**FPV freestyle quadcopter, 5-inch class**

**Who it is for**
- Pilots who fly acrobatics by live video and buy through specialist dealers. They crash often and expect to repair the craft at the field.
- Mid-priced: it competes on handling and repair, but cost still counts.

**What it must do**
- Swing four 127 mm propellers with 5 mm bores, held by M5 nuts.
- Feel alike in roll and pitch.
- Carry 0.33 kg outside: a four-cell, 14.8 V pack with an XT60 plug, and a recording camera.
- Lift at least 4.5 times its loaded weight, in bursts of up to 5 s.
- Let the pilot set the flying camera by hand from level to at least 70° up.

**Limits**
- Inside a 400 mm circle, propellers turning.
- 400 g with propellers but without pack and recording camera; that is 384 g without the 16 g of propellers.
- A hard landing of 200 N, upward at one motor, leaves no permanent bend.
- A broken arm is put right at the field with hand tools, without soldering and without stripping the rest of the craft.
- Dry weather, 0 to 40 °C, grass and dust.

**Must fit**
- Control boards with four 3.2 mm holes on a 30.5 mm square.
- A 26 x 26 mm camera with an M12 lens and M2 threads in side bosses, 27.4 mm over both: one pair at the pivot, one pair 8.5 mm above.

**Making**
- 300 a year, in batches.
- The maker is a small sheet-routing and turning shop with an electronics bench. It neither stocks nor cuts carbon fibre, and has no budget for moulds.

---

Lengths along an arm run from the craft's centre. Heights run from the bottom plate's underside.

**1. What the brief asks of each rotor**
- At the brief's limits the craft weighs 0.40 + 0.33 = 0.73 kg. Each rotor must lift 0.73 x 9.81 x 4.5 / 4 = 8.1 N. I size for 10 N.
- The payload then presses on the roof at about 5 g: 0.33 x 9.81 x 5 = 16 N.
- The landing load of 200 N is twenty times the thrust, so it sizes the arms.

**2. How far apart the motors stand**
- A square layout gives roll and pitch the same lever. A stretched layout would give them different ones.
- The 400 mm circle allows a motor diagonal of up to 400 − 127 = 273 mm. Shorter arms are lighter and stiffer, so I look for the shortest.
- The propellers turn level with the body's sides. At 220 mm the disc's inner edge would lie 220 / 2.828 − 63.5 = 14.3 mm from the centreline and cut the camera plates, whose outer faces are at 15.7 mm.
- At 235 mm the disc would pass the camera's screw heads by about 2.3 mm. A 200 N landing would all but use that up, as it leans the propeller in by about 2.2 mm.
- At 245 mm the edge lies at 23.1 mm and the disc passes the screw heads by √(13.2² + 68.6²) − 63.5 = 6.4 mm. The motors stand 173 mm apart.

**3. Four arms in a sandwich**
- A one-piece cross would save bolts, but one bent arm would scrap it and strip the craft. I use four separate arms.
- Their roots butt together between the bottom plate and a 2 mm cross plate. Both plates back each arm out to 40 mm. M3 bolts sit at 12 and 33 mm.
- The root is forked round the inner bolt and the board stack's screw. With those two slack and the outer bolt out, the arm slides away.

**4. Arm section**
- The weakest section is at the outer bolt hole: 19.5 − 3.1 = 16.4 mm wide and 4 mm thick. Its modulus is 16.4 x 4² / 6 = 43.7 mm³, and the lever to the motor is 89.5 mm.
- Aluminium 7075-T6 yields near 500 N/mm², so the arm bends at 500 x 43.7 / 89.5 = 244 N.
- 6061-T6, at about 275 N/mm², would bend at 134 N. A 3 mm arm in 7075 would bend at 137 N. Both fail the landing.
- Between 40 and 60 mm the arm tapers from 19.5 to 15 mm, as the bending falls off. At 60 mm it still bears 500 x 40 / 62.5 = 320 N. Four straight arms would weigh about 12 g more. The controllers' sleeves are 13.9 mm wide, so it narrows no further.
- Stiffness at the motor is 71,700 / (62.5³ / (3 x 80) + (82.5³ − 62.5³) / (3 x 92)) = 33 N/mm.
- A 200 N landing tilts the motor by 200 x (62.5² / (2 x 80) + (82.5² − 62.5²) / (2 x 92)) / 71,700 = 0.112 rad. The propeller, 22 mm above the arm's middle, then leans in by 2.5 mm.

**5. Body: light plates on posts**
- The bottom, top, camera and rear plates are 2 mm phenolic laminate, about half as dense as aluminium. The cross plate is 7075-T6.
- The board stack sets the height. Deck at 8 mm, 7 mm spacers, a board, 6 mm spacers, a second board and nuts reach 28.2 mm; the screw tips reach 30 mm. Standoffs 32 mm long put the roof's underside at 34 mm, which leaves 2.8 mm between the tips and the 1.2 mm front strap.
- The lower spacers hold the power board 1 mm above the arm bolts' tips.
- The upright plates have tabs in slots. Their shoulders stand 0.04 mm proud of the standoffs at each end, so the frame's screws clamp them without brackets.

**6. Camera tilt without a mechanism**
- Each side has an M2 pivot screw and, 8.5 mm above it, an M2 lock screw in an arc slot. The slot's ends stop the tilt at 0 and 80°.
- The lens's front edge swings at 19.2 mm about a pivot 10.85 mm above the bottom plate's top face. It passes 2 mm below the roof's underside, 32 mm up. The roof is notched there to open the view.

**7. Motors**
- Direct drive avoids gears. An outrunner with a 22 x 5 mm stator, wound for 2500 rpm/V, gives about 60 / (2π x 2500) x 30 A = 0.115 N m before losses; I count on 0.11. It is rated at 0.07 N m at 18 A.
- Propeller torque rises with thrust. If 10 N takes 0.11 N m, then 8.1 N takes 0.09.
- Two 3 x 8 x 3 mm ball bearings, 7.8 mm between centres, carry the shaft. The air gap is only 0.2 mm, so the bearing seats are turned in one chucking and the shaft's journal and cap seat are ground in one holding.
- The bell is a 6061-T6 cap with a pressed-on steel ring that carries the magnets' flux.

**8. Speed controllers in the wash**
- Stacked in the body, four controllers would heat each other and add height. On the arms they lie from 59.2 to 88.2 mm, and the propeller's disc begins at 59.0 mm.
- A soft 22 x 10 mm silicone pad, squeezed to 2.7 mm, leads heat into the aluminium arm. At 3 W/m K it costs about 2.7 / (3 x 0.22) = 4 K per watt.

**9. Power and leads**
- Four motors draw up to 120 A. The XT60 plug is good for 60 A continuously, so full throttle is for bursts only. There is no main fuse; pulling the plug isolates everything.
- The power board has a lobe over each arm, which keeps the 18 AWG supply leads short. A capacitor at the battery pads damps switching peaks.
- The camera's leads are tied to the bottom plate and keep a loop for the tilt. The battery leads leave through a grommet in the roof.

**Making, at 300 craft a year**
- *Sheet pieces:* routed, with no dedicated tooling. The arm's 2.6 mm notches admit a 2.5 mm cutter. Tab slots have drilled corners, so square tabs seat.
- *Standoffs, motor bases, caps, rings, shafts:* turned. Bases and caps are also milled; shafts are hardened and ground.
- *Circuit boards:* etched and reflowed.
- *Bought:* wound stators, magnets, bearings, camera, radio modules, antenna, plug, straps and fasteners.

**Putting it together**
1. Build and balance the bells, then close the motors with a washer and clip.
2. Lay the arms on the bottom plate, add the cross plate and bolt up.
3. Fit motors, then controllers on their pads, each under one cable tie.
4. Tie in the capacitor. Fit the power board and solder its leads while it lies open, then add the flight controller.
5. Screw on the standoffs; set in the camera bay and the radio plate.
6. Draw the battery leads through the roof, screw it down, then solder on the plug. Straps and propellers come last.

*Changing an arm:* unscrew its motor, cut the tie, peel the controller off with its adhesive pad, take out the outer bolt and slacken the two inner fasteners. The bolts' nuts need a slim 5.5 mm spanner in the 7 mm gap under the power board.

**Check against the brief**

| Target | Verdict |
|---|---|
| 127 mm propellers, M5 | Met: bore and nut fit, and the 6.4 mm beside the camera's screw heads is over twice the 2.5 mm that a 200 N landing takes |
| Roll and pitch alike | Motor levers equal at 87 mm; feel to be tested |
| 400 mm circle | Met: 2 x (122.5 + 63.5) = 372 mm |
| 384 g without propellers | Missed: estimated 428 g, to be weighed. The arms alone are about 102 g, tapered as they are. Will the buyer accept the 44 g excess, or pay for bought-in carbon arms, which would draw less heat from the controllers? |
| 0.33 kg payload | Doubtful, to be tested: at full throttle a windowless strip on the posts alone would sag 5 x 16 x 104³ / (384 x 7,000 x 24.7) = 1.4 mm. The rear plate props the roof over part of that span. The stack's screw tips stand 2.8 mm under the front strap, twice that sag; 30 mm standoffs would leave only 0.8 mm, and a chafed strap can drop the pack. A 200 N landing presses at 200 / (0.774 x 9.81) = 26 g instead of 5 g, or 85 N. Even over the 89 mm that the rear plate leaves free, such a strip would then sag 5 x 85 x 89³ / (384 x 7,000 x 24.7) = 4.5 mm and strike the tips. The roof needs a post or a stiffening rib near the stack, which isn't in the model yet; then the gap must be tested in a landing too |
| 4.5 times loaded weight | 40 / (0.774 x 9.81) = 5.3 if each rotor gives its 10 N; to be tested |
| 5 s bursts | To be tested for heating of plug, leads, controllers and motors, which then run above their rated 0.07 N m |
| Tilt to 70° | Range met: 0 to 80°. How tight the screws must be for a hand to move the camera but not a flight is to be found by test; near 80° the roof's edge cuts into the top of a wide picture |
| 200 N landing | Arm alone holds 244 N; the joint with its laminate plate is to be tested |
| Arm change | No soldering, other arms stay; spanner access to the inner nut is to be tested |
| 30.5 mm boards, 26 mm camera | Met: the M3 stack screws stand on a 30.5 mm square, and the camera plates 27.4 mm apart, with M2 screws at the pivot and 8.5 mm above |
| 0 to 40 °C | Controller temperature to be tested |
| Dry weather, grass and dust | To be tested; the bearings have shields, not seals |
| 300 a year, no moulds, no carbon | No moulds or carbon: met, the plates and arms being routed laminate and aluminium. The volume isn't shown: 1,200 motors need milling, hardening and grinding, and the boards etching, so hours and outside suppliers are to be settled |
| Mid price | Not costed; parts and labour are to be priced before release |

The extra mass buys stiff arms without carbon, but only the buyer can accept it. The laminate plates are the weaker part in a crash. A badly bent arm can still bring a blade to the camera's screw heads, and a blade that hits one throws splinters, so an arm that stays bent is changed before the next flight.

The model that follows has aluminium arms and still carries the excess mass. Next: stiffen the roof, weigh and cost the craft, settle hours and outside suppliers, run the tests that the table leaves open, and ask the buyer. Release waits for all of these and that answer.

design.py (build123d, millimetres) builds the pieces and their assembly, and ends with product, the parts list, where each made piece names the folder of its shop programs. Its other words: bodies: what moves as one, the first standing still; joins: how the copies of a body hold; joints: a tree, each at 0 in the pose drawn; holds_by: the pair that keeps a setting, or hand, or load; flexible: thin and springy; stops: copies that meet at the end of a range; cables: drawn only; order: each copy with the way it comes from, and how far; show: about six seconds of the product at work; in_place: wound, tied or threaded where it sits; carries: the load of its use; yearly: how many are made in a year; spec: the ratings, loads, sizes and flows of such a product; drives: what moves each axis; tools: tool points with their payload; balances: it walks, flies, swims or balances; tolerances: datums, sizes and fits that matter, by piece. Part 1 of 2:

FILE: design.py
"""5-inch true-X FPV quadcopter, as built: no propellers, battery or recording camera fitted.

X points to the nose, Y to the left, Z up. Along an arm, U runs outward from the middle and V to its left.
"""
from math import cos, degrees, radians, sin, tan

from build123d import *


UP = (Align.CENTER, Align.CENTER, Align.MIN)
DOWN = (Align.CENTER, Align.CENTER, Align.MAX)

# ---------------------------------------------------------------- frame
ALLOY = "aluminium 7075-T6"
LAMINATE = "phenolic laminate"
PLATE_T = 2
ARM_T = 4
STANDOFF_L = 32  # keeps the front strap clear of the stack screws' tips
STANDOFF_D = 5
STANDOFF_THREAD = 7  # M3 at both ends
STANDOFF_DRILLED = 9
M3 = 3
M3_HOLE = 3.1  # close, so that the arms can't shift
M3_HEAD_D = 5.7  # ISO 7380
M3_HEAD_H = 1.65

Z_BOTTOM = M3_HEAD_H  # it stands on its screw heads
Z_ARM = Z_BOTTOM + PLATE_T
Z_CROSS = Z_ARM + ARM_T
Z_DECK = Z_CROSS + PLATE_T
Z_TOP = Z_ARM + STANDOFF_L
Z_ROOF = Z_TOP + PLATE_T

DIAGONAL = 245  # keeps the propellers clear of the camera's screw heads
MOTOR_U = DIAGONAL / 2
ARM_ANGLES = (-135, -45, 135, 45)  # rotors 1 to 4: rear right, front right, rear left, front left
SPIN = (-1, 1, 1, -1)  # +1 is anticlockwise from above
BELL_ANGLES = (20, 32, 5, 53)

ARM_W = 19.5
NECK_W = 15  # a little wider than the controller's sleeve
NECK_U = 60  # the taper ends here, short of the cable tie
ROOT_TIP = 3  # the four roots butt along the X and Y axes
ROOT_PLAY = 0.04
SPUR_U = 82.5
SPUR_BASE = 7
SPUR_H = 4.6
FLARE_U = 104.5
PAD_R = 15.5
FLARE_ANGLE = 30
NOTCH_W = 2.6
NOTCH_DEEP = 1.8
CLIP_HOLE = 7.5  # room for the shaft's clip
FOOT_PITCHES = (16, 19)  # standard motor foot, four M3 on a cross
ARM_BOLTS_U = (12, 33)
STACK_PITCH = 30.5  # standard flight controller hole square
CLAMP_U = 40  # how far bottom plate and cross plate reach along the arms
CROSS_W = 15

BODY_Y = 18.5  # half widths of the top and bottom plates
END_Y = 17
NOSE_X = 86
WAIST_X = 38.5
END_R = 3.5
STANDOFF_Y = 13.6
STANDOFF_XS = (82, 33.8, -70)
SPIKE_L = 5
SPIKE_BASE = 7
LUG_XS = (34.5, 15.5)  # two on each edge of the top plate
LUG_BASE = 8
LUG_H = 5.6
LENS_NOTCH_X = 66.6
LENS_NOTCH_Y = (8.7, 9.6)
CROSS_SLOT_XS = (41, 47.8)  # for the recording camera's strap
CROSS_SLOT = (18.6, 1.8)
LEAD_X = 33.3
LEAD_HOLE = 11
EYE = ((11.7, 2), (21, 7.3), (11.7, 12.6))
NOSE_WINDOW = ((1, 0), (8.7, -4.6), (8.7, 4.6))
WINDOW_SHIFTS = (0, -24, -48)
TAIL_X = -84
TAIL_ROOT_X = -73.6
TAIL_Y = (5, -13)

SLOT = (5.8, 2.1)  # between its flats; the sheet is picked to 0.05
SLOT_RELIEF = (1, 0.2)  # drilled in each corner, so that the square tab bears on the slot's ends: diameter, how far inside
TAB_L = SLOT[0] - 0.04  # pushed in by hand
PINCH = 0.04  # each shoulder of an upright plate stands so far proud of the standoffs: the frame's screws clamp it
RELIEF_R = 0.8
SIDE_Y = 14.7  # middle of a camera plate
SIDE_X = (37, 79)
SIDE_TAB_XS = (45.2, 72.2)
SIDE_MID = 15  # above the bottom plate: the windows lie about this height, clear of the pivot
SIDE_REAR_WINDOW = ((38.8, 0), (50.5, -8.5), (50.5, 8.5))  # heights from SIDE_MID
SIDE_FRONT_WINDOW = ((64.5, 8.5), (74, 12.5), (74, 6.5))
SIDE_ARC = (62.5, 9.3, 2.2, 215, 45)  # centre, radius, width, first angle, sweep
SIDE_SPARE_X = 57.5
M2_HOLE = 2.2
REAR_X = (-82, -42)  # outline
REAR_TAB_XS = (-75.3, -60.5)
REAR_YS = (0, -8)  # it stands in the middle, or at one side
REAR_STEP = (-55, 2.5)  # lowered for the rear strap
REAR_WINDOW = (-49, 7, 16)
RADIO_TIE_XS = (-77.5, -65.8)  # two ties bind transmitter and receiver to the rear plate
RADIO_TIE_SLOT = (5, 1.8)

# ---------------------------------------------------------------- motor 2205, 12 slots, 14 poles, 2500 rpm/V; heights from its foot
BASE_D = 26
BASE_T = 3
BASE_WINDOW_R = (6.4, 11.2)
MOTOR_WASHER = (3.2, 6, 1)  # bridges the slot, and ends the screw flush with the base, clear of the coils
BASE_SPOKE = 5.6
LEAD_GAP = 6.6
LEDGE_D = 11
STATOR_BORE = 9.6
TUBE_D = 9.57  # bonded: a press fit would close the upper bearing seat
TUBE_TOP = 10.8
TUBE_WAIST = 6.9
BEARING = (3, 8, 3)  # MR83ZZ
BALLS = (5.4, 1.6, 7)  # pitch circle, diameter, count
STATOR_D = 22
STATOR_H = 5
STATOR_Z = 5.4
TEETH = 12
TOOTH_W = 2.1  # carries a magnet's flux below the steel's knee
YOKE_R = 6
SHOE_R = 10.2
SHOE_GAP = 1.4
TURNS = 5  # on each tooth; the four coils of a phase lie in series, the phases in star
POLES = 14
AIR_GAP = 0.2
MAGNET_H = 6
MAGNET_ARC = 21
POCKET_PLAY = 0.15  # degrees on each side of a magnet, between the teeth of the cap's comb
COMB_H = 1
PUTTY = (0.5, 20)  # thickness and arc of a usual dab; the balancer sets its size and place
BOND = 0.03
PRESS = 0.02
RING_PRESS = 0.06  # spigot h7 in ring H7
HUB_PRESS = 0.04  # shaft h6 in cap H7: the bell holds the shaft while the propeller's nut is turned
BEARING_SEAT = BEARING[1] - 0.01  # N7
JOURNAL_D = BEARING[0] - 0.01  # slides in, so that the bell comes off by hand
END_FLOAT = 0.1
BELL_D = 27.4
RING_WALL = 1.2  # carries the magnets' flux below the steel's knee
RING_BORE = BELL_D - 2 * RING_WALL
SPIGOT_D = RING_BORE + RING_PRESS  # the ring is pressed on, so that it runs true
RING_Z = (3.9, 12.6)
SPIGOT_Z = 10.9  # the magnets stop here
COMB_Z = SPIGOT_Z - COMB_H
SPIGOT_BORE = 23
WEB_Z = 13
CAP_TOP = 15
CAP_CHAMFER = 1.4
SEAT_D = 10.4
SEAT_Z = 15.9
WINDOWS = 6
WINDOW_R = (5.9, 11.3)
SPOKE_W = 2.8
CORNER_R = 1.3
LEAD_IN = 0.3
STUD_D = 5  # standard propeller bore, M5
STUD_PITCH = 0.8
STUD_THREAD_Z = 21
STUD_TOP = 29.6
STUD_BORE = (2.5, 6)
HUB_D = 5.5  # the cap is pressed on here
COLLAR_D = 8  # bears the propeller nut's pull
COLLAR_Z = 12
LAND_D = 4.1
WASHER = (3.05, 4.2, 0.4)
CLIP = (2.3, 6, 0.6)  # DIN 6799
CLIP_GROOVE_W = 0.7
SHAFT_END = -2
NUT_Z = 24.8
NUT = (11.2, 8, 4.3, 6.4)  # flange, across flats, top of the hexagon, height
INSERT = (6.4, 4, 6.2)

# ---------------------------------------------------------------- boards
BOARD_T = 1.6
BOARD_HOLE = 3.2
WIRE_HOLE = 2  # plated, in each heavy pad
SPACER_D = 6
SPACER_LS = (7, 6)  # the lower ones lift the power board clear of the arm bolts' tips
Z_POWER = Z_DECK + SPACER_LS[0]
Z_FLIGHT = Z_POWER + BOARD_T + SPACER_LS[1]
POWER_HALF = 20.2
LOBE_U = 33
LOBE_W = 14.5
FEED_PAD = (29.7, 4.3)  # U and V of a speed controller's supply pads
SIGNAL_PAD = (29.7, 0.9)
BATTERY_PAD = (12.2, 4.8)
CAMERA_PAD_X = 4.6
CAMERA_PAD_YS = (9.8, 11.4, 13)
FLIGHT_W = 36
# Keyed JST SH sockets on the boards' rear edges: Y of the middle, and the nets from right to left
LINK_SOCKET = (-3.6, ("S1", "S2", "GND", "+5V", "VBAT", "S4", "S3"))  # on both boards
VIDEO_SOCKET = (5.5, ("VIDEO", "+5V", "GND"))  # on the power board
RADIO_SOCKET = (5.9, ("GND", "+5V", "SBUS", "TELEMETRY"))  # on the flight controller
SH_PITCH = 1
SH_BODY = (4.25, 2.95)  # depth, height
SH_INSET = 0.7  # of the mouth, from the board's edge
SH_NOSE = (3, 1.9)  # what goes into the socket: length, height
SH_GRIP = (2, 2.8)  # what stands out of it
SH_WIRE_Z = 1.5  # above the board
CAPACITOR = (10, 16)  # across the battery pads
CAPACITOR_X = 22  # its bung
CAPACITOR_LEG = (18.6, 2.5, 0.6)  # X, Y and diameter
LEG_HOLE = 0.8
CAPACITOR_TIE_X = 29

ESC_U = 73.7
ESC = (29, 13.4)
ESC_LIFT = 1.7  # room for the parts underneath
SLEEVE_Z = 1  # above the arm
# The pad is squeezed from 3 mm and takes the board's lower parts into itself; it ends short of the wires' solder joints, which the sleeve covers.
ESC_PAD = (22, 10, SLEEVE_Z + ESC_LIFT)  # soft silicone between board and arm: it leads the heat into the arm, takes the shocks and insulates
ESC_FEED_PAD = (-12.35, 4.2)
ESC_SIGNAL_PAD = (-12.7, 0.9)
ESC_PHASE_PAD = (12.5, 4)
SHRINK_T = 0.3
# along U from the board's middle: width, height and corner radius of the sleeve's inside
SHRINK_ROWS = ((-15.3, 12.9, 5.4, 1.4), (-14.4, 13.3, 5.5, 1.3), (14, 13.3, 5.5, 1.3), (14.9, 12.5, 5.3, 1.5), (15.5, 11.4, 5.1, 1.7))
TIE_U = 67.5
TIE = (2.5, 1)
TIE_HEAD = (4.4, 2.6, 3.6)
WIDE_TIE = (3.6, 1.1)
WIDE_TIE_HEAD = (6, 5, 4)
LEAD_TIE = (41, 6)  # holds the camera's leads to the bottom plate
LEAD_TIE_PITCH = 6.8
LOOM_U = (93, 108.5)
LOOM = (6.6, 2.6)

# ---------------------------------------------------------------- camera: 26 x 26 case, M12 lens; its origin is the pivot
PIVOT = (71.5, 14.5)  # low on the case, so that the lens clears the top plate at 80 degrees
TILT = 28
TILT_RANGE = (0, 80)
CASE_W = 26
CASE_X = (-7, 2)
CASE_WALL = 1.2
LENS_UP = 5
LENS_THREAD = 12
LENS_D = 15.3
LENS_X = (-1.5, 6.2, 8.8, 15)  # thread, focus grip, barrel, front
HOLDER = (14, 3.6)
LOCK_RING = (14.6, 2.2)
GLASS_D = 6
SENSOR_X = -5
PIVOT_THREAD = 6.2
M2 = 2
LOCK_R = 8.5  # a second screw, so far above the pivot, locks the tilt in an arc whose ends are the stops
CAMERA_WASHER = (2.2, 5, 0.3)  # ISO 7089
CAMERA_SOCKET = (8, 14.5)  # Y and Z

# ---------------------------------------------------------------- transmitter, receiver, antenna
TAPE_T = 1
VTX_X = (-90, -60)
VTX_Z = (15, 29)
VTX_T = 1.2
VTX_CAN = (22, 12, 3.2)
RX = (-69, sum(VTX_Z) / 2, 24, VTX_Z[1] - VTX_Z[0], 5)  # middle X and Z, length, height, thickness
SMA = 6.35  # 1/4-36
SMA_L = 9.5
ANTENNA_Y = -2.6
ANTENNA_Z = 23.8
ANTENNA_X = -94.5  # the mouth of its plug
STEM_D = 4.8
STEM_L = 51
HEAD_X = 56.5
HEAD_L = 14
LOBE = (11.6, 3.4)  # how far out, radius
HEAD_ROLL = -7

# ---------------------------------------------------------------- battery lead and straps
GROMMET = (13.6, 8.8, 1.7)  # flange, bore, lip
WIRE_D = 4.2  # 12 AWG silicone
CORE_D = 2.4
PAIR_ANGLE = 55
PLUG_AT = (21.7, 11.7, 94.8)
PLUG_TURN = (-20, -13, 77)
PLUG = (15.6, 8.1, 16)  # XT60
PLUG_WALL = 0.65
PLUG_KEY = 2.5
PLUG_DEEP = 8
PIN_D = 3.5
PIN_PITCH = 7.2
CUP = (4.2, 4)
PIN_COLLAR_Z = (3, 5)  # moulded into the shell
BOOT_L = 12
STRAP_W = 24
STRAP_T = 1.2
STRAP_XS = (-7.5, -41.5)
SEAM_Y = 5.5  # the hook tape is sewn on from here to the tail
HOOK_T = 0.4
STITCHES = (9, 2.5, 1.7, 0.5)  # count, pitch, length, width
BUCKLE_WIRE = 2
BUCKLE_BARS = ((-18.5, 43), (-25, 34))  # Y and Z
BUCKLE_SWINGS = (0, 18)  # about the upper bar; the rear one hangs clear of the propeller
Z_UNDER = Z_TOP - STRAP_T / 2
# Y and Z of a strap's middle: from the buckle over to the left edge; then from the right edge round to its tail
FRONT_STRAP = (((-7, 41.5), (6, 44.2), (16.5, 42.2), (21.5, 37.8)), ((-26.5, 37.2), (-33, 41.5), (-36.5, 49.5), (-34.5, 58), (-26.5, 62.3), (-15, 61.6), (-3, 59.6), (6, 56.6), (16, 49.8), (23.6, 40.8)))
REAR_STRAP = (((-7, 41.5), (6, 43.5), (16, 41.8), (21, 37.6)), ((-26.5, 36.7), (-33, 39), (-35.6, 44), (-33, 49), (-26, 51.3), (-15, 52), (-4, 52.2), (6, 50.6), (16, 46.2), (28, 36.8)))


# ================================================================ sketches that several pieces share
def polar(r, angle):
    return r * cos(radians(angle)), r * sin(radians(angle))


def rounded(corners):
    """A polygon from (x, y, corner radius)."""
    with BuildSketch() as sketch:
        with BuildLine():
            Polyline(*[c[:2] for c in corners], close=True)
        make_face()
        for x, y, r in corners:
            if r:
                fillet(sketch.vertices().sort_by_distance((x, y, 0))[0], r)
    face = sketch.face()
    return face if face.normal_at().Z > 0 else -face


def flipped(corners):
    """The other side of an outline, in running order."""
    return [(x, -y, r) for x, y, r in reversed(corners)]


def triangle(points, side=1, shift=0):
    return rounded([(x + shift, side * y, 0.9) for x, y in points])


def tail_corners():
    """The tail stands to the right of the middle, over both places of the rear plate."""
    left, right = TAIL_Y
    return [(TAIL_ROOT_X, END_Y, END_R), (TAIL_ROOT_X, left + 1, 1.5), (TAIL_X, left, 3),
            (TAIL_X, right, 3), (TAIL_ROOT_X - 0.6, right - 0.6, 1.5), (TAIL_ROOT_X + 1.4, -END_Y, 2.5)]


STANDOFFS = [(x, side * STANDOFF_Y) for x in STANDOFF_XS for side in (-1, 1)]
SIDE_SLOT_Y = SIDE_Y + (SLOT[1] - PLATE_T) / 2  # the camera's screws draw its plates against the slots' inner walls
TAB_SLOTS = [(x, side * SIDE_SLOT_Y) for x in SIDE_TAB_XS for side in (-1, 1)] + [(x, y) for x in REAR_TAB_XS for y in REAR_YS]
SLOT_CORNERS = [(x + i * (SLOT[0] / 2 - SLOT_RELIEF[1]), y + j * (SLOT[1] / 2 - SLOT_RELIEF[1])) for x, y in TAB_SLOTS for i in (-1, 1) for j in (-1, 1)]
LOW, HIGH = -PINCH, STANDOFF_L + PINCH  # the shoulders of an upright plate
TIE_HOLES = [(x, y + side * pitch / 2) for x, y, pitch in ((*LEAD_TIE, LEAD_TIE_PITCH), (CAPACITOR_TIE_X, 0, CAPACITOR[0] + TIE[1])) for side in (-1, 1)]
ARM_BOLTS = [polar(u, a) for u in ARM_BOLTS_U for a in ARM_ANGLES]
STACK_U = STACK_PITCH / 2 / cos(radians(45))
STACK = [polar(STACK_U, a) for a in ARM_ANGLES]
FEET = [polar(FOOT_PITCHES[k % 2] / 2, 45 + 90 * k) for k in range(4)]


def tabbed(corners, tab_xs):
    """An upright plate with tabs above and below, relieved at their roots."""
    with BuildSketch() as sketch:
        add(rounded(corners))
        with Locations(*[(x, STANDOFF_L / 2) for x in tab_xs]):
            Rectangle(TAB_L, STANDOFF_L + 2 * PLATE_T)
        levels = sketch.vertices().group_by(Axis.Y)
        chamfer(levels[0] + levels[-1], LEAD_IN)
        roots = [(x + side * (TAB_L / 2 + RELIEF_R), z) for x in tab_xs for side in (-1, 1) for z in (LOW, HIGH)]
        with Locations(*roots):
            Circle(RELIEF_R, mode=Mode.SUBTRACT)
    return sketch.sketch


def tab_slots():
    with BuildSketch() as sketch:
        with Locations(*TAB_SLOTS):
            Rectangle(*SLOT)
        with Locations(*SLOT_CORNERS):
            Circle(SLOT_RELIEF[0] / 2)
    return sketch.sketch


def windows(count, radii, spoke, first):
    """The openings between straight spokes; first is the angle of one spoke."""
    with BuildSketch() as sketch:
        Circle(radii[1])
        Circle(radii[0], mode=Mode.SUBTRACT)
        with PolarLocations(radii[1] / 2, count, start_angle=first):
            Rectangle(radii[1] + 1, spoke, mode=Mode.SUBTRACT)
        fillet(sketch.vertices(), CORNER_R)
    return sketch.sketch


def section(points):
    """Half a section (radius, height), to be revolved about Z."""
    with BuildSketch(Plane.XZ) as sketch:
        with BuildLine():
            Polyline(*points, close=True)
        make_face()
    return sketch.sketch


def tube(bore, outside, length):
    with BuildPart() as part:
        with BuildSketch():
            Circle(outside / 2)
            Circle(bore / 2, mode=Mode.SUBTRACT)
        extrude(amount=length)
    return part.part


# ================================================================ frame
def make_bottom_plate():
    reach, edge = CLAMP_U / cos(radians(45)), ARM_W / 2 / cos(radians(45))
    lobe = [(reach - BODY_Y, BODY_Y, 4), ((reach - edge) / 2, (reach + edge) / 2, 3), (BODY_Y - edge, BODY_Y, 4)]  # under an arm
    left = [(NOSE_X, SPIKE_BASE / 2, 1), (NOSE_X, END_Y, END_R), *lobe, *[(-x, y, r) for x, y, r in reversed(lobe)]]
    with BuildPart() as plate:
        with BuildSketch():
            add(rounded([(NOSE_X + SPIKE_L, 0, 1), *left, *tail_corners(), *flipped(left)]))
            with Locations(*STANDOFFS, *ARM_BOLTS, *STACK, *TIE_HOLES):
                Circle(M3_HOLE / 2, mode=Mode.SUBTRACT)
            add(tab_slots(), mode=Mode.SUBTRACT)
        extrude(amount=PLATE_T)
    return plate.part


def make_top_plate():
    lugs = [corner for x in LUG_XS for corner in ((x + LUG_BASE / 2, BODY_Y, 1), (x, BODY_Y + LUG_H, 1.5), (x - LUG_BASE / 2, BODY_Y, 1))]
    left = [(LENS_NOTCH_X, LENS_NOTCH_Y[0], 2.5), (NOSE_X, LENS_NOTCH_Y[1], END_R), (NOSE_X, END_Y, END_R), *lugs, (-WAIST_X, BODY_Y, 0)]
    with BuildPart() as plate:
        with BuildSketch():
            add(rounded(left + tail_corners() + flipped(left)))
            with Locations(*STANDOFFS):
                Circle(M3_HOLE / 2, mode=Mode.SUBTRACT)
            add(tab_slots(), mode=Mode.SUBTRACT)
            with Locations(*[(x, 0) for x in CROSS_SLOT_XS]):
                SlotOverall(*CROSS_SLOT, rotation=90, mode=Mode.SUBTRACT)
            with Locations((LEAD_X, 0)):
                Circle(LEAD_HOLE / 2, mode=Mode.SUBTRACT)
            for shift in WINDOW_SHIFTS:
                add([triangle(EYE, 1, shift), triangle(EYE, -1, shift), triangle(NOSE_WINDOW, 1, shift)], mode=Mode.SUBTRACT)
        extrude(amount=PLATE_T)
    return plate.part


def make_arm():
    half, neck = ARM_W / 2, NECK_W / 2
    along, across = polar(PAD_R, 90 + FLARE_ANGLE)
    left = [(ROOT_TIP, ROOT_TIP - ROOT_PLAY, 0), (half + ROOT_PLAY, half, 0),
            (CLAMP_U, half, 12), (NECK_U, neck, 12),
            (SPUR_U - SPUR_BASE / 2, neck, 1.2), (SPUR_U, neck + SPUR_H, 1.2), (SPUR_U + SPUR_BASE / 2, neck, 1.2),
            (FLARE_U, neck, 12), (MOTOR_U + along, across, 0)]
    with BuildPart() as arm:
        with BuildSketch():
            add(rounded(left + flipped(left)))
            with Locations((MOTOR_U, 0)):
                Circle(PAD_R)
                with PolarLocations(PAD_R, 3, start_angle=-90, angular_range=270):  # notches in the motor guard
                    SlotOverall(2 * NOTCH_DEEP, NOTCH_W, mode=Mode.SUBTRACT)
                Circle(CLIP_HOLE / 2, mode=Mode.SUBTRACT)
                with PolarLocations(sum(FOOT_PITCHES) / 4, 4, start_angle=45):  # slots take the motor's feet either way round
                    SlotCenterToCenter((FOOT_PITCHES[1] - FOOT_PITCHES[0]) / 2, M3_HOLE, mode=Mode.SUBTRACT)
            with Locations((ARM_BOLTS_U[1], 0)):
                Circle(M3_HOLE / 2, mode=Mode.SUBTRACT)
            # Forked round the inner bolt and the stack screw: with these slack and the outer bolt out, the arm slides off
            SlotCenterToCenter(2 * STACK_U, M3_HOLE, mode=Mode.SUBTRACT)
        extrude(amount=ARM_T)
    return arm.part


def make_cross_plate():
    with BuildPart() as plate:
        with BuildSketch() as outline:
            for angle in (45, -45):
                RectangleRounded(2 * CLAMP_U, CROSS_W, 2, rotation=angle)
            fillet(outline.vertices().sort_by_distance((0, 0, 0))[:4], 5)
            with Locations(*ARM_BOLTS, *STACK):
                Circle(M3_HOLE / 2, mode=Mode.SUBTRACT)
        extrude(amount=PLATE_T)
    return plate.part


def make_camera_plate():
    rear, front = SIDE_X
    middle = SIDE_MID
    arc_x, arc_r, arc_w, arc_from, arc_sweep = SIDE_ARC
    pivot = (PIVOT[0], PIVOT[1] - Z_ARM)
    slack = degrees((M2_HOLE - M2) / 2 / LOCK_R)
    with BuildPart() as plate:
        with BuildSketch():
            add(tabbed([(rear, LOW, 1), (front, LOW, 1), (front, HIGH, 1), (rear, HIGH, 1)], SIDE_TAB_XS))
            with Locations((0, middle)):
                add([triangle(SIDE_REAR_WINDOW), triangle(SIDE_FRONT_WINDOW, 1), triangle(SIDE_FRONT_WINDOW, -1)], mode=Mode.SUBTRACT)
            for side in (1, -1):
                with BuildLine(mode=Mode.PRIVATE) as arc:
                    CenterArc((arc_x, middle), arc_r, side * arc_from, side * arc_sweep)
                SlotArc(arc.edge(), arc_w, mode=Mode.SUBTRACT)
            with BuildLine(mode=Mode.PRIVATE) as arc:  # for the lock screw
                CenterArc(pivot, LOCK_R, 90 + TILT_RANGE[0] + slack, TILT_RANGE[1] - TILT_RANGE[0] - 2 * slack)
            SlotArc(arc.edge(), M2_HOLE, mode=Mode.SUBTRACT)
            with Locations(pivot, (SIDE_SPARE_X, middle)):
                Circle(M2_HOLE / 2, mode=Mode.SUBTRACT)
        extrude(amount=PLATE_T)
    return plate.part


def make_rear_plate():
    rear, front = REAR_X
    step_x, step = REAR_STEP
    low = STANDOFF_L - step
    with BuildPart() as plate:
        with BuildSketch():
            add(tabbed([(rear, LOW, 1), (front, LOW, 1), (front, low, 3), (step_x + 0.5, low, 1), (step_x, HIGH, 0), (rear, HIGH, 1)], REAR_TAB_XS))
            with Locations((REAR_WINDOW[0], low / 2)):
                RectangleRounded(*REAR_WINDOW[1:], 2, mode=Mode.SUBTRACT)
            with Locations(*[(x, z - Z_ARM + side * RADIO_TIE_SLOT[1] / 2) for x in RADIO_TIE_XS for z, side in zip(VTX_Z, (-1, 1))]):
                RectangleRounded(*RADIO_TIE_SLOT, RELIEF_R, mode=Mode.SUBTRACT)
        extrude(amount=PLATE_T)
    return plate.part


def make_standoff():
    with BuildPart() as standoff:
        Cylinder(STANDOFF_D / 2, STANDOFF_L, align=UP)
        chamfer(standoff.edges().filter_by(GeomType.CIRCLE), 0.2)
        for end in (Plane.XY.offset(STANDOFF_L), Plane(origin=(0, 0, 0), z_dir=(0, 0, -1))):
            with Locations(end):
                Cylinder(M3 / 2, STANDOFF_THREAD, align=DOWN, mode=Mode.SUBTRACT)
                Cylinder(2.5 / 2, STANDOFF_DRILLED, align=DOWN, mode=Mode.SUBTRACT)
                Cone(M3 / 2, M3 / 2 + 0.15, 0.15, align=DOWN, mode=Mode.SUBTRACT)
    return standoff.part


# ================================================================ motor
def base_windows():
    with BuildSketch() as sketch:
        add(windows(4, BASE_WINDOW_R, BASE_SPOKE, 45))
        with Locations((-BASE_D / 2, 0)):  # the phase leads leave here
            RectangleRounded(10, LEAD_GAP, CORNER_R)
    return sketch.sketch


def make_motor_base():
    seat, width = BEARING_SEAT / 2, BEARING[2]
    with BuildPart() as base:
        revolve(section([(seat + LEAD_IN, 0), (BASE_D / 2 - 0.6, 0), (BASE_D / 2, 0.6), (BASE_D / 2, BASE_T - LEAD_IN), (BASE_D / 2 - LEAD_IN, BASE_T),
                         (LEDGE_D / 2, BASE_T), (LEDGE_D / 2, STATOR_Z), (TUBE_D / 2, STATOR_Z), (TUBE_D / 2, TUBE_TOP - LEAD_IN), (TUBE_D / 2 - 0.2, TUBE_TOP),
                         (seat + 0.2, TUBE_TOP), (seat, TUBE_TOP - LEAD_IN), (seat, TUBE_TOP - width), (TUBE_WAIST / 2, TUBE_TOP - width),
                         (TUBE_WAIST / 2, width), (seat, width), (seat, LEAD_IN)]), Axis.Z)
        extrude(base_windows(), BASE_T, mode=Mode.SUBTRACT)
        with Locations(*FEET):
            Cylinder(M3 / 2, BASE_T, align=UP, mode=Mode.SUBTRACT)
    return base.part


POCKET = (-POCKET_PLAY, MAGNET_ARC + POCKET_PLAY)


def make_bell_cap():
    bore, spigot = HUB_D / 2, SPIGOT_D / 2
    with BuildPart() as cap:
        revolve(section([(bore + LEAD_IN, WEB_Z), (SPIGOT_BORE / 2, WEB_Z), (SPIGOT_BORE / 2, COMB_Z), (spigot - LEAD_IN, COMB_Z), (spigot, COMB_Z + LEAD_IN),
                         (spigot, RING_Z[1]), (BELL_D / 2, RING_Z[1]), (BELL_D / 2, CAP_TOP - CAP_CHAMFER), (BELL_D / 2 - CAP_CHAMFER, CAP_TOP),
                         (SEAT_D / 2, CAP_TOP), (SEAT_D / 2, SEAT_Z - LEAD_IN), (SEAT_D / 2 - LEAD_IN, SEAT_Z), (bore, SEAT_Z), (bore, WEB_Z + LEAD_IN)]), Axis.Z)
        with BuildSketch(Plane.XY.offset(WEB_Z)):
            add(windows(WINDOWS, WINDOW_R, SPOKE_W, 180 / WINDOWS))
        extrude(amount=CAP_TOP - WEB_Z, mode=Mode.SUBTRACT)
        with BuildSketch(Plane.XY.offset(COMB_Z)):  # a pocket for each magnet; the teeth between them set the pole pitch
            with PolarLocations(0, POLES):
                Polygon(*[polar(r, a) for r, a in ((YOKE_R, POCKET[0]), (BELL_D / 2, POCKET[0]), (BELL_D / 2, POCKET[1]), (YOKE_R, POCKET[1]))], align=None)
        extrude(amount=COMB_H, mode=Mode.SUBTRACT)
    return cap.part


def make_flux_ring():
    low, high = RING_Z
    bore, outside = RING_BORE / 2, BELL_D / 2
    with BuildPart() as ring:
        revolve(section([(bore, low), (outside - 0.2, low), (outside, low + 0.2), (outside, high - 0.2), (outside - 0.2, high),
                         (bore + LEAD_IN, high), (bore, high - LEAD_IN)]), Axis.Z)
    return ring.part


CLIP_Z = -WASHER[2] - END_FLOAT - CLIP[2]
GROOVE_Z = (CLIP_Z, CLIP_Z + CLIP_GROOVE_W)


def make_shaft():
    journal, stud, seat = JOURNAL_D / 2, STUD_D / 2, (HUB_D + HUB_PRESS) / 2
    hole, deep = STUD_BORE[0] / 2, STUD_BORE[1]
    with BuildPart() as shaft:
        revolve(section([(0, SHAFT_END), (journal - LEAD_IN, SHAFT_END), (journal, SHAFT_END + LEAD_IN),
                         (journal, GROOVE_Z[0]), (CLIP[0] / 2, GROOVE_Z[0]), (CLIP[0] / 2, GROOVE_Z[1]), (journal, GROOVE_Z[1]),
                         (journal, TUBE_TOP), (LAND_D / 2, TUBE_TOP), (LAND_D / 2, COLLAR_Z), (COLLAR_D / 2, COLLAR_Z), (COLLAR_D / 2, WEB_Z),
                         (seat, WEB_Z), (seat, SEAT_Z - LEAD_IN), (stud, SEAT_Z), (stud, STUD_TOP - 0.5), (stud - 0.5, STUD_TOP),
                         (hole, STUD_TOP), (hole, STUD_TOP - deep), (0, STUD_TOP - deep - hole * tan(radians(20)))]), Axis.Z)
    return shaft.part


def make_stator():
    with BuildPart() as stator:
        with BuildSketch():
            Circle(STATOR_D / 2)
            RegularPolygon(SHOE_R, TEETH, major_radius=False, rotation=180 / TEETH, mode=Mode.SUBTRACT)
            with PolarLocations(STATOR_D / 2, TEETH, start_angle=180 / TEETH):
                Rectangle(3, SHOE_GAP, mode=Mode.SUBTRACT)
            with PolarLocations((YOKE_R + SHOE_R) / 2, TEETH):
                Rectangle(SHOE_R - YOKE_R + 0.6, TOOTH_W)
            Circle(YOKE_R)
            Circle(STATOR_BORE / 2, mode=Mode.SUBTRACT)
        extrude(amount=STATOR_H)
    return stator.part


def make_coil():
    """The winding of one tooth, which points along +X; it fills the slot as that widens."""
    pitch = (SHOE_R - YOKE_R) / TURNS
    with BuildPart() as coil:
        for k in range(TURNS):
            r = YOKE_R + k * pitch
            wide = 2 * r * tan(radians(180 / TEETH)) - 0.4
            for x, less, long in ((r, 0.5, pitch), (r + pitch / 6, 0, pitch * 2 / 3)):
                with BuildSketch(Plane.YZ.offset(x)):
                    RectangleRounded(wide - less, STATOR_H + 0.6 * wide + 0.3 - less, 0.3 * wide - less / 2)
                extrude(amount=long)
        Box(2 * STATOR_D, TOOTH_W, STATOR_H, mode=Mode.SUBTRACT)
    return coil.part


def make_magnet():
    inner, outer = STATOR_D / 2 + AIR_GAP, RING_BORE / 2 - BOND
    with BuildPart() as magnet:
        revolve(section([(inner, 0), (outer, 0), (outer, MAGNET_H), (inner, MAGNET_H)]), Axis.Z, MAGNET_ARC)
    return magnet.part


def make_balance_putty():
    """On the flux ring's free rim, under the magnets."""
    thick, arc = PUTTY
    bore, low, high = RING_BORE / 2, RING_Z[0], SPIGOT_Z - MAGNET_H
    with BuildPart() as putty:
        revolve(section([(bore, low), (bore, high), (bore - thick, high)]), Axis.Z, arc)
    return putty.part


def make_bearing_inner():
    bore, width = BEARING[0] / 2, BEARING[2]
    with BuildPart() as ring:
        revolve(section([(bore, 0), (WASHER[1] / 2, 0), (WASHER[1] / 2, width), (bore, width)]), Axis.Z)
        with Locations((0, 0, width / 2)):  # raceway
            Torus(BALLS[0] / 2, BALLS[1] / 2 + 0.02, mode=Mode.SUBTRACT)
    return ring.part


def make_bearing_outer():
    """The outer ring, with its two shields and its row of balls."""
    outside, width = BEARING[1] / 2, BEARING[2]
    lip, land = WASHER[1] / 2 + 0.1, outside - 0.7
    half = [(outside, 0.15), (outside - 0.15, 0), (land, 0), (land, 0.2), (lip, 0.2), (lip, 0.4), (land, 0.4)]
    with BuildPart() as ring:
        revolve(section(half + [(r, width - z) for r, z in reversed(half)]), Axis.Z)
        with Locations((0, 0, width / 2)):
            with PolarLocations(BALLS[0] / 2, BALLS[2]):
                Sphere(BALLS[1] / 2)
    return ring.part


def make_thrust_washer():
    return tube(*WASHER)


def make_shaft_clip():
    groove, outside, thick = CLIP
    with BuildPart() as clip:
        with BuildSketch():
            Circle(outside / 2)
            Circle(groove / 2, mode=Mode.SUBTRACT)
            Polygon((0, -0.42 * groove), (0.3 * groove, -0.42 * groove), (outside / 2, -0.75 * groove), (outside / 2, 0.75 * groove), (0.3 * groove, 0.42 * groove), (0, 0.42 * groove), align=None, mode=Mode.SUBTRACT)
        extrude(amount=thick)
    return clip.part


def make_propeller_nut():
    flange, flats, hex_top, height = NUT
    with BuildPart() as nut:
        with BuildSketch():
            RegularPolygon(flats / 2, 6, major_radius=False)
        extrude(amount=hex_top)
        revolve(section([(0, 0), (flats, 0), (flats, hex_top - 2.3), (flats / 2, hex_top), (0, hex_top)]), Axis.Z, mode=Mode.INTERSECT)
        revolve(section([(0, 0), (flange / 2, 0), (flange / 2, 0.9), (flats / 2 - 0.1, 1.9), (flats / 2 - 0.1, height - 0.7), (flats / 2 - 0.6, height), (0, height)]), Axis.Z)
        Cylinder(STUD_D / 2, height, align=UP, mode=Mode.SUBTRACT)
        with Locations((0, 0, INSERT[1])):
            Cylinder(INSERT[0] / 2, height, align=UP, mode=Mode.SUBTRACT)
    return nut.part


def make_nut_insert():
    outside, low, high = INSERT
    tip, grip = STUD_TOP - NUT_Z, STUD_D / 2 - PRESS
    with BuildPart() as insert:
        revolve(section([(grip, low), (outside / 2, low), (outside / 2, high), (2.1, high), (2.1, tip), (grip, tip)]), Axis.Z)
    return insert.part


# ================================================================ boards and what wraps them
def on_lobe(angle, u, v):
    return tuple(a + b for a, b in zip(polar(u, angle), polar(v, angle + 90)))


def make_power_board():
    with BuildPart() as board:
        with BuildSketch() as outline:
            Rectangle(2 * POWER_HALF, 2 * POWER_HALF)
            for angle in (45, -45):
                RectangleRounded(2 * LOBE_U, LOBE_W, 1, rotation=angle)
            fillet(outline.vertices().sort_by_distance((0, 0, 0))[:8], 6)
            feeds = [on_lobe(angle, FEED_PAD[0], side * FEED_PAD[1]) for angle in ARM_ANGLES for side in (-1, 1)]
            with Locations(*feeds, *[(BATTERY_PAD[0], side * BATTERY_PAD[1]) for side in (-1, 1)]):
                Circle(WIRE_HOLE / 2, mode=Mode.SUBTRACT)
            with Locations(*[(CAPACITOR_LEG[0], side * CAPACITOR_LEG[1]) for side in (-1, 1)]):
                Circle(LEG_HOLE / 2, mode=Mode.SUBTRACT)
            with Locations(*STACK):
                Circle(BOARD_HOLE / 2, mode=Mode.SUBTRACT)
        extrude(amount=BOARD_T)
    return board.part


def make_battery_capacitor():
    """It lies along X, from its bung; its sleeved legs bend up into the power board. z = 0 is its axis."""
    across, long = CAPACITOR
    leg_x, leg_y, leg_d = CAPACITOR_LEG
    back, tip = leg_x - CAPACITOR_X, Z_POWER + BOARD_T + 0.5 - Z_ARM - across / 2
    with BuildPart() as capacitor:
        with BuildSketch(Plane.YZ):
            Circle(across / 2)
        extrude(amount=long)
        fillet(capacitor.edges().filter_by(GeomType.CIRCLE), 0.6)
        for y in (-leg_y, leg_y):
            with BuildLine() as way:
                FilletPolyline((0, y, 0), (back, y, 0), (back, y, tip), radius=2)
            with BuildSketch(Plane.YZ):
                with Locations((y, 0)):
                    Circle(leg_d / 2)
            sweep(path=way.wire())
    return capacitor.part


def make_capacitor_tie():
    """Through two holes in the bottom plate, and over the can; z = 0 is the plate's underside."""
    wide, thick = TIE
    r = CAPACITOR[0] / 2
    with BuildPart() as tie:
        with BuildSketch(Plane.YZ):
            inside = rounded([(r, 0, 0), (r, PLATE_T + 2 * r, r - 0.1), (-r, PLATE_T + 2 * r, r - 0.1), (-r, 0, 0)])
            add(offset(inside, thick, mode=Mode.PRIVATE))
            add(inside, mode=Mode.SUBTRACT)
        extrude(amount=wide / 2, both=True)
        with Locations((0, 0, PLATE_T + 2 * r + TIE_HEAD[1] / 2)):
            Box(TIE_HEAD[0], TIE_HEAD[2], TIE_HEAD[1])
    return tie.part


def pin_ys(socket):
    y, nets = socket
    return [y + SH_PITCH * (k - (len(nets) - 1) / 2) for k in range(len(nets))]


def sh_socket(socket):
    """JST SH, side entry: x = 0 at its mouth, z = 0 at the wires."""
    ways = len(socket[1])
    with BuildPart() as body:
        with Locations((0, 0, -SH_WIRE_Z)):
            Box(SH_BODY[0], (ways + 2) * SH_PITCH, SH_BODY[1], align=(Align.MIN, Align.CENTER, Align.MIN))
        with BuildSketch(Plane.YZ):
            Rectangle((ways + 0.8) * SH_PITCH, SH_NOSE[1])
        extrude(amount=SH_NOSE[0], mode=Mode.SUBTRACT)
    return body.part


def sh_plug(socket):
    ways = len(socket[1])
    with BuildPart() as plug:
        with BuildSketch(Plane.YZ):
            Rectangle((ways + 1) * SH_PITCH, SH_GRIP[1])
            with GridLocations(SH_PITCH, 0, ways, 1):
                Circle(0.4, mode=Mode.SUBTRACT)
        extrude(amount=-SH_GRIP[0])
        with BuildSketch(Plane.YZ):
            Rectangle((ways + 0.8) * SH_PITCH + 2 * PRESS, SH_NOSE[1] + 2 * PRESS)
        extrude(amount=SH_NOSE[0])
    return plug.part


def make_link_socket():
    return sh_socket(LINK_SOCKET)


def make_video_socket():
    return sh_socket(VIDEO_SOCKET)


def make_radio_socket():
    return sh_socket(RADIO_SOCKET)


def make_link_plug():
    return sh_plug(LINK_SOCKET)


def make_video_plug():
    return sh_plug(VIDEO_SOCKET)


def make_radio_plug():
    return sh_plug(RADIO_SOCKET)


def make_flight_controller():
    with BuildPart() as board:
        with BuildSketch():
            RectangleRounded(FLIGHT_W, FLIGHT_W, 2.5)
            with Locations(*STACK):
                Circle(BOARD_HOLE / 2, mode=Mode.SUBTRACT)
        extrude(amount=BOARD_T)
    return board.part


def make_speed_controller():
    with BuildPart() as board:
        with BuildSketch():
            RectangleRounded(*ESC, 1)
            with Locations(*[(ESC_FEED_PAD[0], side * ESC_FEED_PAD[1]) for side in (-1, 1)], *[(ESC_PHASE_PAD[0], k * ESC_PHASE_PAD[1]) for k in (-1, 0, 1)]):
                Circle(WIRE_HOLE / 2, mode=Mode.SUBTRACT)
        extrude(amount=BOARD_T)
    return board.part


def make_controller_sleeve():
    with BuildPart() as sleeve:
        for wall, mode in ((SHRINK_T, Mode.ADD), (0, Mode.SUBTRACT)):
            for u, wide, high, r in SHRINK_ROWS:
                with BuildSketch(Plane.YZ.offset(u)):
                    with Locations((0, SHRINK_T + SHRINK_ROWS[1][2] / 2)):
                        RectangleRounded(wide + 2 * wall, high + 2 * wall, r + wall)
            loft(ruled=True, mode=mode)
        Box(*ESC_PAD[:2], ESC_LIFT, align=UP, mode=Mode.SUBTRACT)  # window for the thermal pad, cut after shrinking
    return sleeve.part


def make_controller_pad():
    with BuildPart() as pad:
        Box(*ESC_PAD, align=UP)
    return pad.part


def make_cable_tie():
    """Drawn tight round arm and sleeve; z = 0 is the arm's top."""
    wide, thick = TIE
    _, sleeve_w, sleeve_h, sleeve_r = SHRINK_ROWS[1]
    shoulder = (sleeve_w / 2 + SHRINK_T - 0.5, SLEEVE_Z + sleeve_h + 1.5 * SHRINK_T)  # it bites into the sleeve
    with BuildPart() as tie:
        with BuildSketch(Plane.YZ):
            left = [(NECK_W / 2, -ARM_T, 0), (NECK_W / 2, 0.3, 0.5), (shoulder[0] + 0.5, shoulder[1], sleeve_r)]
            inside = rounded(left + [(-y, z, r) for y, z, r in reversed(left)])
            add(offset(inside, thick, mode=Mode.PRIVATE))
            add(inside, mode=Mode.SUBTRACT)
        extrude(amount=wide / 2, both=True)
        with Locations((0, -(NECK_W + TIE_HEAD[1]) / 2, -ARM_T - 0.6)):
            Box(*TIE_HEAD)
        with Locations((0, -NECK_W / 2 - TIE_HEAD[1], -ARM_T - thick / 2)):  # the tail, cut short
            Box(wide, 0.8, thick)
    return tie.part


def make_lead_tie():
    """Through two holes in the bottom plate, and over the leads; z = 0 is the plate's underside."""
    wide, thick = TIE
    half, high = LEAD_TIE_PITCH / 2 - 0.92, PLATE_T + 1.05
    with BuildPart() as tie:
        with BuildSketch(Plane.YZ):
            with Locations((0, high / 2)):
                RectangleRounded(2 * (half + thick), high + 2 * thick, thick)
                Rectangle(2 * half, high, mode=Mode.SUBTRACT)
        extrude(amount=wide / 2, both=True)
        with Locations((0, -half - TIE_HEAD[1] / 2, PLATE_T)):
            Box(*TIE_HEAD, align=UP)
    return tie.part


def make_phase_sleeve():
    wide, high = LOOM
    with BuildPart() as sleeve:
        with BuildSketch(Plane.YZ):
            SlotOverall(wide, high)
            SlotOverall(wide - 2 * SHRINK_T, high - 2 * SHRINK_T, mode=Mode.SUBTRACT)
        extrude(amount=LOOM_U[1] - LOOM_U[0])
    return sleeve.part


# ================================================================ camera
def across_lens(x):
    return Plane(origin=(x, 0, LENS_UP), x_dir=(0, 1, 0), z_dir=(1, 0, 0))


def make_camera_case():
    back, front = CASE_X
    cheek = SIDE_Y - PLATE_T / 2
    with BuildPart() as case:
        with BuildSketch(across_lens(back)):
            RectangleRounded(CASE_W, CASE_W, 2.5)
        extrude(amount=front - back)
        chamfer(case.faces().filter_by(Axis.X).edges(), 0.5)
        with BuildSketch(across_lens(back)):  # back cover
            RectangleRounded(18, 14, 2)
        extrude(amount=-2)
        with BuildSketch(across_lens(front)):
            Circle(HOLDER[0] / 2)
        extrude(amount=HOLDER[1] - front)
        with BuildSketch(across_lens(back + CASE_WALL)):
            RectangleRounded(CASE_W - 2 * CASE_WALL, CASE_W - 2 * CASE_WALL, 1.3)
        extrude(amount=front - back - 2 * CASE_WALL, mode=Mode.SUBTRACT)
        with Locations(*[Plane(origin=(0, side * cheek, z), z_dir=(0, side, 0)) for side in (1, -1) for z in (0, LOCK_R)]):  # two M2 bosses on each side
            Cylinder(2, PIVOT_THREAD + 0.6, align=DOWN)
            Cylinder(M2 / 2, PIVOT_THREAD, align=DOWN, mode=Mode.SUBTRACT)
        with BuildSketch(across_lens(0)):
            Circle(LENS_THREAD / 2)
        extrude(amount=HOLDER[1], mode=Mode.SUBTRACT)
        with Locations((back - 1, *CAMERA_SOCKET)):  # three-way socket
            Box(2.2, 5, 3)
    return case.part


def make_camera_board():
    with BuildPart() as board:
        with BuildSketch(across_lens(SENSOR_X)):
            RectangleRounded(CASE_W - 2 * CASE_WALL, CASE_W - 2 * CASE_WALL, 1.3)
        extrude(amount=1)
        with BuildSketch(across_lens(SENSOR_X + 1)):  # 1/3 inch image sensor
            Rectangle(10, 10)
        extrude(amount=1.4)
    return board.part


def make_lens():
    """Along Z, which is the camera's X."""
    thread, grip, barrel, front = LENS_X
    r = LENS_D / 2
    with BuildPart() as lens:
        revolve(section([(GLASS_D / 2, thread), (LENS_THREAD / 2, thread), (LENS_THREAD / 2, grip), (7, grip), (7, barrel), (r - 0.4, barrel), (r, barrel + 0.4),
                         (r, front - 0.6), (r - 0.6, front), (6.3, front), (6.1, front - 0.4), (3.9, front - 0.7), (3.7, front - 1.1), (GLASS_D / 2, front - 1.2),
                         (GLASS_D / 2, front - 2), (GLASS_D / 2 + 1, front - 2), (GLASS_D / 2 + 1, thread + 1), (GLASS_D / 2, thread + 1)]), Axis.Z)
        with BuildSketch(Plane.XY.offset(grip)):
            with PolarLocations(7, 30):
                Rectangle(0.5, 0.6)
        extrude(amount=barrel - grip - 0.4, mode=Mode.SUBTRACT)
    return lens.part


def make_lens_glass():
    thread, _, _, front = LENS_X
    with BuildPart() as glass:
        with BuildSketch(Plane.XZ):
            with BuildLine():
                Polyline((0, front - 0.3), (0, thread + 1), (GLASS_D / 2 + 1, thread + 1), (GLASS_D / 2 + 1, front - 2), (GLASS_D / 2, front - 2), (GLASS_D / 2, front - 1.2))
                RadiusArc((GLASS_D / 2, front - 1.2), (0, front - 0.3), -5.5)
            make_face()
        revolve(axis=Axis.Z)
    return glass.part


def make_lock_ring():
    with BuildPart() as ring:
        add(tube(LENS_THREAD, *LOCK_RING))
        chamfer(ring.edges().filter_by(GeomType.CIRCLE).sort_by(SortBy.RADIUS)[-2:], 0.3)
    return ring.part


# ================================================================ transmitter, receiver, antenna
VTX_Y = -PLATE_T / 2 - TAPE_T  # the face that is taped to the rear plate
VTX_MID = (sum(VTX_X) / 2, sum(VTX_Z) / 2)
TAPE = (18, 12)


def make_transmitter_board():
    with BuildPart() as board:
        Box(VTX_X[1] - VTX_X[0], VTX_T, VTX_Z[1] - VTX_Z[0])
        with Locations((VTX_CAN[0] / 2 + 2.5, -VTX_T / 2 - 0.7, 4.5)):  # channel button
            Box(2.4, 1.4, 3.4)
    return board.part


def make_transmitter_shield():
    long, high, thick = VTX_CAN
    with BuildPart() as can:
        Box(long, thick, high)
        fillet(can.edges().filter_by(Axis.Y), 0.6)
        with Locations((0, 0.25, 0)):
            Box(long - 0.5, thick, high - 0.5, mode=Mode.SUBTRACT)
    return can.part


def make_antenna_socket():
    """SMA jack along Z."""
    with BuildPart() as jack:
        Box(SMA, SMA, 1.6, align=UP)
        Cylinder(SMA / 2, SMA_L, align=UP)
        with Locations((0, 0, SMA_L)):
            Hole(2.3, 2)
    return jack.part


def make_foam_tape():
    with BuildPart() as tape:
        Box(TAPE[0], TAPE_T, TAPE[1])
    return tape.part

def make_receiver():
    _, _, long, high, thick = RX
    with BuildPart() as receiver:
        Box(long, thick, high)
        fillet(receiver.edges().filter_by(Axis.X), 1)
    return receiver.part


def make_radio_tie():
    """Round transmitter and receiver, through two slots in the rear plate; z = 0 is their middle."""
    wide, thick = WIDE_TIE
    board, half = VTX_Y - VTX_T, (VTX_Z[1] - VTX_Z[0]) / 2
    far = -VTX_Y + RX[4]
    upper = [(far, half, 1), (board, half, 0), (board - VTX_CAN[2], VTX_CAN[1] / 2, 0)]
    with BuildPart() as tie:
        with BuildSketch(Plane.YZ):
            inside = rounded(upper + flipped(upper))
            add(offset(inside, thick, mode=Mode.PRIVATE))
            add(inside, mode=Mode.SUBTRACT)
        extrude(amount=wide / 2, both=True)
        with Locations((0, far - WIDE_TIE_HEAD[1] / 2, -half)):
            Box(*WIDE_TIE_HEAD, align=DOWN)
    return tie.part


def make_antenna_plug():
    """SMA plug along Z, with its crimped ferrule."""
    with BuildPart() as plug:
        with BuildSketch():
            RegularPolygon(4, 6, major_radius=False)
        extrude(amount=8)
        Cylinder(2.7, 13, align=UP)
        Cylinder(SMA / 2, SMA_L + ANTENNA_X - VTX_X[0], align=UP, mode=Mode.SUBTRACT)
    return plug.part


def make_antenna_stem():
    with BuildPart() as stem:
        with Locations((0, 0, 13)):
            Cylinder(STEM_D / 2, STEM_L - 13, align=UP)
        with Locations((0, 0, STEM_L)):
            Cylinder(1.8, HEAD_X + HEAD_L / 2 - STEM_L, align=UP)
    return stem.part


def four_lobes(less):
    out, r = LOBE
    with BuildSketch() as sketch:
        with BuildLine():
            for a in range(45, 360, 90):
                ends = [Vector(polar(out, a)) + Vector(polar(r - less, a + turn)) for turn in (-68, 0, 68)]
                ThreePointArc(*ends)
                TangentArc(ends[2], Vector(polar(out, a + 90)) + Vector(polar(r - less, a + 22)), tangent=polar(1, a + 158))
        make_face()
    return sketch.sketch


def make_antenna_cap():
    with BuildPart() as cap:
        extrude(Pos(0, 0, HEAD_X) * four_lobes(0), HEAD_L, dir=(0, 0, 1))
        fillet(cap.faces().filter_by(Axis.Z).edges(), 2.4)
        revolve(section([(0, STEM_L), (3.1, STEM_L), (3.6, STEM_L + 0.6), (3.9, HEAD_X - 1.4), (7, HEAD_X), (0, HEAD_X)]), Axis.Z)
        seam = Pos(0, 0, HEAD_X + 0.6 * HEAD_L) * (four_lobes(-1) - four_lobes(0.25))
        extrude(seam, 0.4, dir=(0, 0, 1), mode=Mode.SUBTRACT)
        extrude(Pos(0, 0, HEAD_X + 1.6) * four_lobes(1.4), HEAD_L - 3.2, dir=(0, 0, 1), mode=Mode.SUBTRACT)
        Cylinder(1.8, HEAD_X + 2, align=UP, mode=Mode.SUBTRACT)
    return cap.part


def make_antenna_lobes():
    """Four skewed wire loops on the end of the stem."""
    with BuildPart() as lobes:
        Cylinder(2, 1.2, align=UP)
        for a in range(45, 360, 90):
            with BuildSketch(Plane(Rot(0, 0, a) * Pos(6.9, 0, 0.6) * Rot(70, 0, 0))):
                SlotOverall(10, 6.4)
                SlotOverall(8.6, 5, mode=Mode.SUBTRACT)
            extrude(amount=0.3, both=True)
    return lobes.part


def make_antenna_sleeve():
    """Heat-shrink over the transmitter's end and the SMA joint; along Z, with X upright."""
    board, high = (VTX_MID[1] - ANTENNA_Z, VTX_Y - (VTX_T + VTX_CAN[2]) / 2 - ANTENNA_Y), VTX_Z[1] - VTX_Z[0]
    rows = ((-11.3, board, high + 0.4, 7, 1.6), (-8.5, board, high + 0.4, 7, 1.6), (-4.5, (board[0], 0), high + 0.4, 7.2, 1.6), (0, (0, 0), 9.8, 9.4, 4.3), (8.3, (0, 0), 9.4, 9.3, 4.5),
            (13.2, (0, 0), 6, 5.9, 2.9), (22, (0, 0), STEM_D + 0.1, STEM_D, STEM_D / 2 - 0.05))
    with BuildPart() as sleeve:
        for wall, mode in ((0.4, Mode.ADD), (0, Mode.SUBTRACT)):
            for z, middle, tall, wide, r in rows:
                with BuildSketch(Plane.XY.offset(z)):
                    with Locations(middle):
                        RectangleRounded(tall + 2 * wall, wide + 2 * wall, r + wall)
            loft(ruled=True, mode=mode)
    return sleeve.part


# ================================================================ battery lead, plug, straps
PLUG_PLACE = Pos(PLUG_AT) * Rot(*PLUG_TURN)


def make_grommet():
    flange, bore, lip = GROMMET
    with BuildPart() as grommet:
        with BuildSketch(Plane.XZ):
            add(rounded([(bore / 2, -lip, 0.9), (flange / 2, -lip, 1.4), (flange / 2, 0, 0), (LEAD_HOLE / 2, 0, 0), (LEAD_HOLE / 2, PLATE_T, 0),
                         (flange / 2, PLATE_T, 0), (flange / 2, PLATE_T + lip, 1.4), (bore / 2, PLATE_T + lip, 0.9)]))
        revolve(axis=Axis.Z)
    return grommet.part


def battery_lead(side, jacket):
    """From its pad on the power board, up through the grommet, into its cup on the plug: the jacket, or the copper in it."""
    pad_x, pad_y = BATTERY_PAD
    z = Z_POWER + BOARD_T + CORE_D / 2
    start = Vector(POWER_HALF + 0.6, side * pad_y, z)
    hole = Vector(LEAD_X, 0, 0) + Vector(polar(side * (WIRE_D + 0.1) / 2, PAIR_ANGLE))
    pin = Plane(PLUG_PLACE * Pos(side * PIN_PITCH / 2, 0, -CUP[1]))
    neck = pin.origin - pin.z_dir * (BOOT_L - CUP[1] + 0.5)
    low, high = hole + (0, 0, Z_TOP - GROMMET[2]), hole + (0, 0, Z_ROOF + GROMMET[2])
    with BuildPart() as lead:
        with BuildLine() as way:
            Bezier(start, start + (7, 0, 0), low - (0, 0, 8), low)
            Line(low, high)
            Bezier(high, high + (0, 0, 14), neck - pin.z_dir * 16, neck)
            Line(neck, pin.origin)
        with BuildSketch(Plane(start, z_dir=(1, 0, 0))):
            Circle((WIRE_D if jacket else CORE_D) / 2)
            if jacket:
                Circle(CORE_D / 2 + BOND, mode=Mode.SUBTRACT)
        sweep(path=way.wire())
        if not jacket:  # stripped and tinned ends
            with Locations(Plane(start, z_dir=(-1, 0, 0))):
                Cylinder(CORE_D / 2, start.X - pad_x + 3, align=UP)
            with Locations(pin):
                Cylinder(CORE_D / 2, CUP[1] - 0.5, align=UP)
    return lead.part


def make_plus_lead():
    return battery_lead(-1, False)


def make_minus_lead():
    return battery_lead(1, False)


def make_plus_jacket():
    return battery_lead(-1, True)


def make_minus_jacket():
    return battery_lead(1, True)


def plug_outline(less):
    x, y = PLUG[0] / 2 - less, PLUG[1] / 2 - less
    key = PLUG_KEY - 0.6 * less
    left = [(x, y - key, 0.4), (x - key, y, 0.4), (-x, y, 0.4)]
    return rounded(left + flipped(left))


def make_plug_shell():
    _, thick, high = PLUG
    with BuildPart() as shell:
        extrude(plug_outline(0), high)
        extrude(Pos(0, 0, high - PLUG_DEEP) * plug_outline(PLUG_WALL), PLUG_DEEP, mode=Mode.SUBTRACT)
        with GridLocations(PIN_PITCH, 0, 2, 1):
            Cylinder(PIN_D / 2, high, align=UP, mode=Mode.SUBTRACT)
            with Locations((0, 0, PIN_COLLAR_Z[0])):
                Cylinder(CUP[0] / 2, PIN_COLLAR_Z[1] - PIN_COLLAR_Z[0], align=UP, mode=Mode.SUBTRACT)
        for side in (1, -1):  # ribbed finger grips
            with Locations((-1.2, side * thick / 2, 4.2)):
                Box(10.4, 1.2, 5.6, mode=Mode.SUBTRACT)
            with Locations(*[(-1.2, side * (thick / 2 - 0.45), 2.2 + k) for k in range(5)]):
                Box(10.4, 0.4, 0.5)
    return shell.part


def make_plug_pin():
    tip = PLUG[2] - 0.8
    with BuildPart() as pin:
        revolve(section([(0, -0.5), (CORE_D / 2 + BOND, -0.5), (CORE_D / 2 + BOND, -CUP[1]), (CUP[0] / 2, -CUP[1]), (CUP[0] / 2, 0), (PIN_D / 2, 0),
                         (PIN_D / 2, tip - 0.6), (PIN_D / 2 - 0.6, tip), (0, tip)]), Axis.Z)
        with Locations((0, 0, PIN_COLLAR_Z[0])):
            Cylinder(CUP[0] / 2, PIN_COLLAR_Z[1] - PIN_COLLAR_Z[0], align=UP)
        with Locations((0, 0, tip)):  # slit twice, to spring
            Box(PIN_D, 0.4, 5.5, align=DOWN, mode=Mode.SUBTRACT)
            Box(0.4, PIN_D, 5.5, align=DOWN, mode=Mode.SUBTRACT)
    return pin.part


def make_plug_boot():
    r = WIRE_D / 2
    with BuildPart() as boot:
        revolve(section([(r, 0), (r, -BOOT_L), (r + 0.45, -BOOT_L), (r + 0.7, -5), (r + 0.7, -3.8), (r + 0.3, -2.6), (r + 0.3, 0)]), Axis.Z)
    return boot.part


def strap(inner, outer):
    """Sewn round the buckle's upper bar; over to the left, under the top plate, through the buckle, and round onto itself."""
    bar = Vector(BUCKLE_BARS[0])
    eye = BUCKLE_WIRE / 2 + STRAP_T
    with BuildPart() as band:
        with BuildSketch(Plane.YZ):
            with BuildLine(mode=Mode.PRIVATE) as way:
                Spline(bar + (eye - STRAP_T / 2, 0), *inner, (BODY_Y, Z_UNDER), tangents=((1, -0.2), (-1, 0)))
                Line((BODY_Y, Z_UNDER), (-BODY_Y, Z_UNDER))
                loop = Spline((-BODY_Y, Z_UNDER), *outer, tangents=((-1, 0), Vector(outer[-1]) - Vector(outer[-2])))
            trace(way.wire(), STRAP_T)
            seam = min((k / 400 for k in range(200, 400)), key=lambda t: abs((loop @ t).X - SEAM_Y))
            along = [seam + (0.99 - seam) * k / 6 for k in range(7)]
            with BuildLine(mode=Mode.PRIVATE) as hooks:
                Spline(*[loop @ t + (loop % t).rotate(Axis.Z, 90) * STRAP_T / 2 for t in along])
            trace(hooks.wire(), 2 * HOOK_T)
            with Locations(bar):
                Circle(eye)
                Circle(BUCKLE_WIRE / 2, mode=Mode.SUBTRACT)
        extrude(amount=STRAP_W / 2, both=True)
        count, pitch, long, wide = STITCHES
        at, way = hooks.wire().position_at(0.05), hooks.wire().tangent_at(0.05)
        with Locations(Plane((0, at.X, at.Y), x_dir=(1, 0, 0), z_dir=(0, -way.Y, way.X)).offset(HOOK_T)):
            with GridLocations(pitch, 0, count, 1):
                Box(long, wide, HOOK_T)
    return band.part


def make_front_strap():
    return strap(*FRONT_STRAP)


def make_rear_strap():
    return strap(*REAR_STRAP)
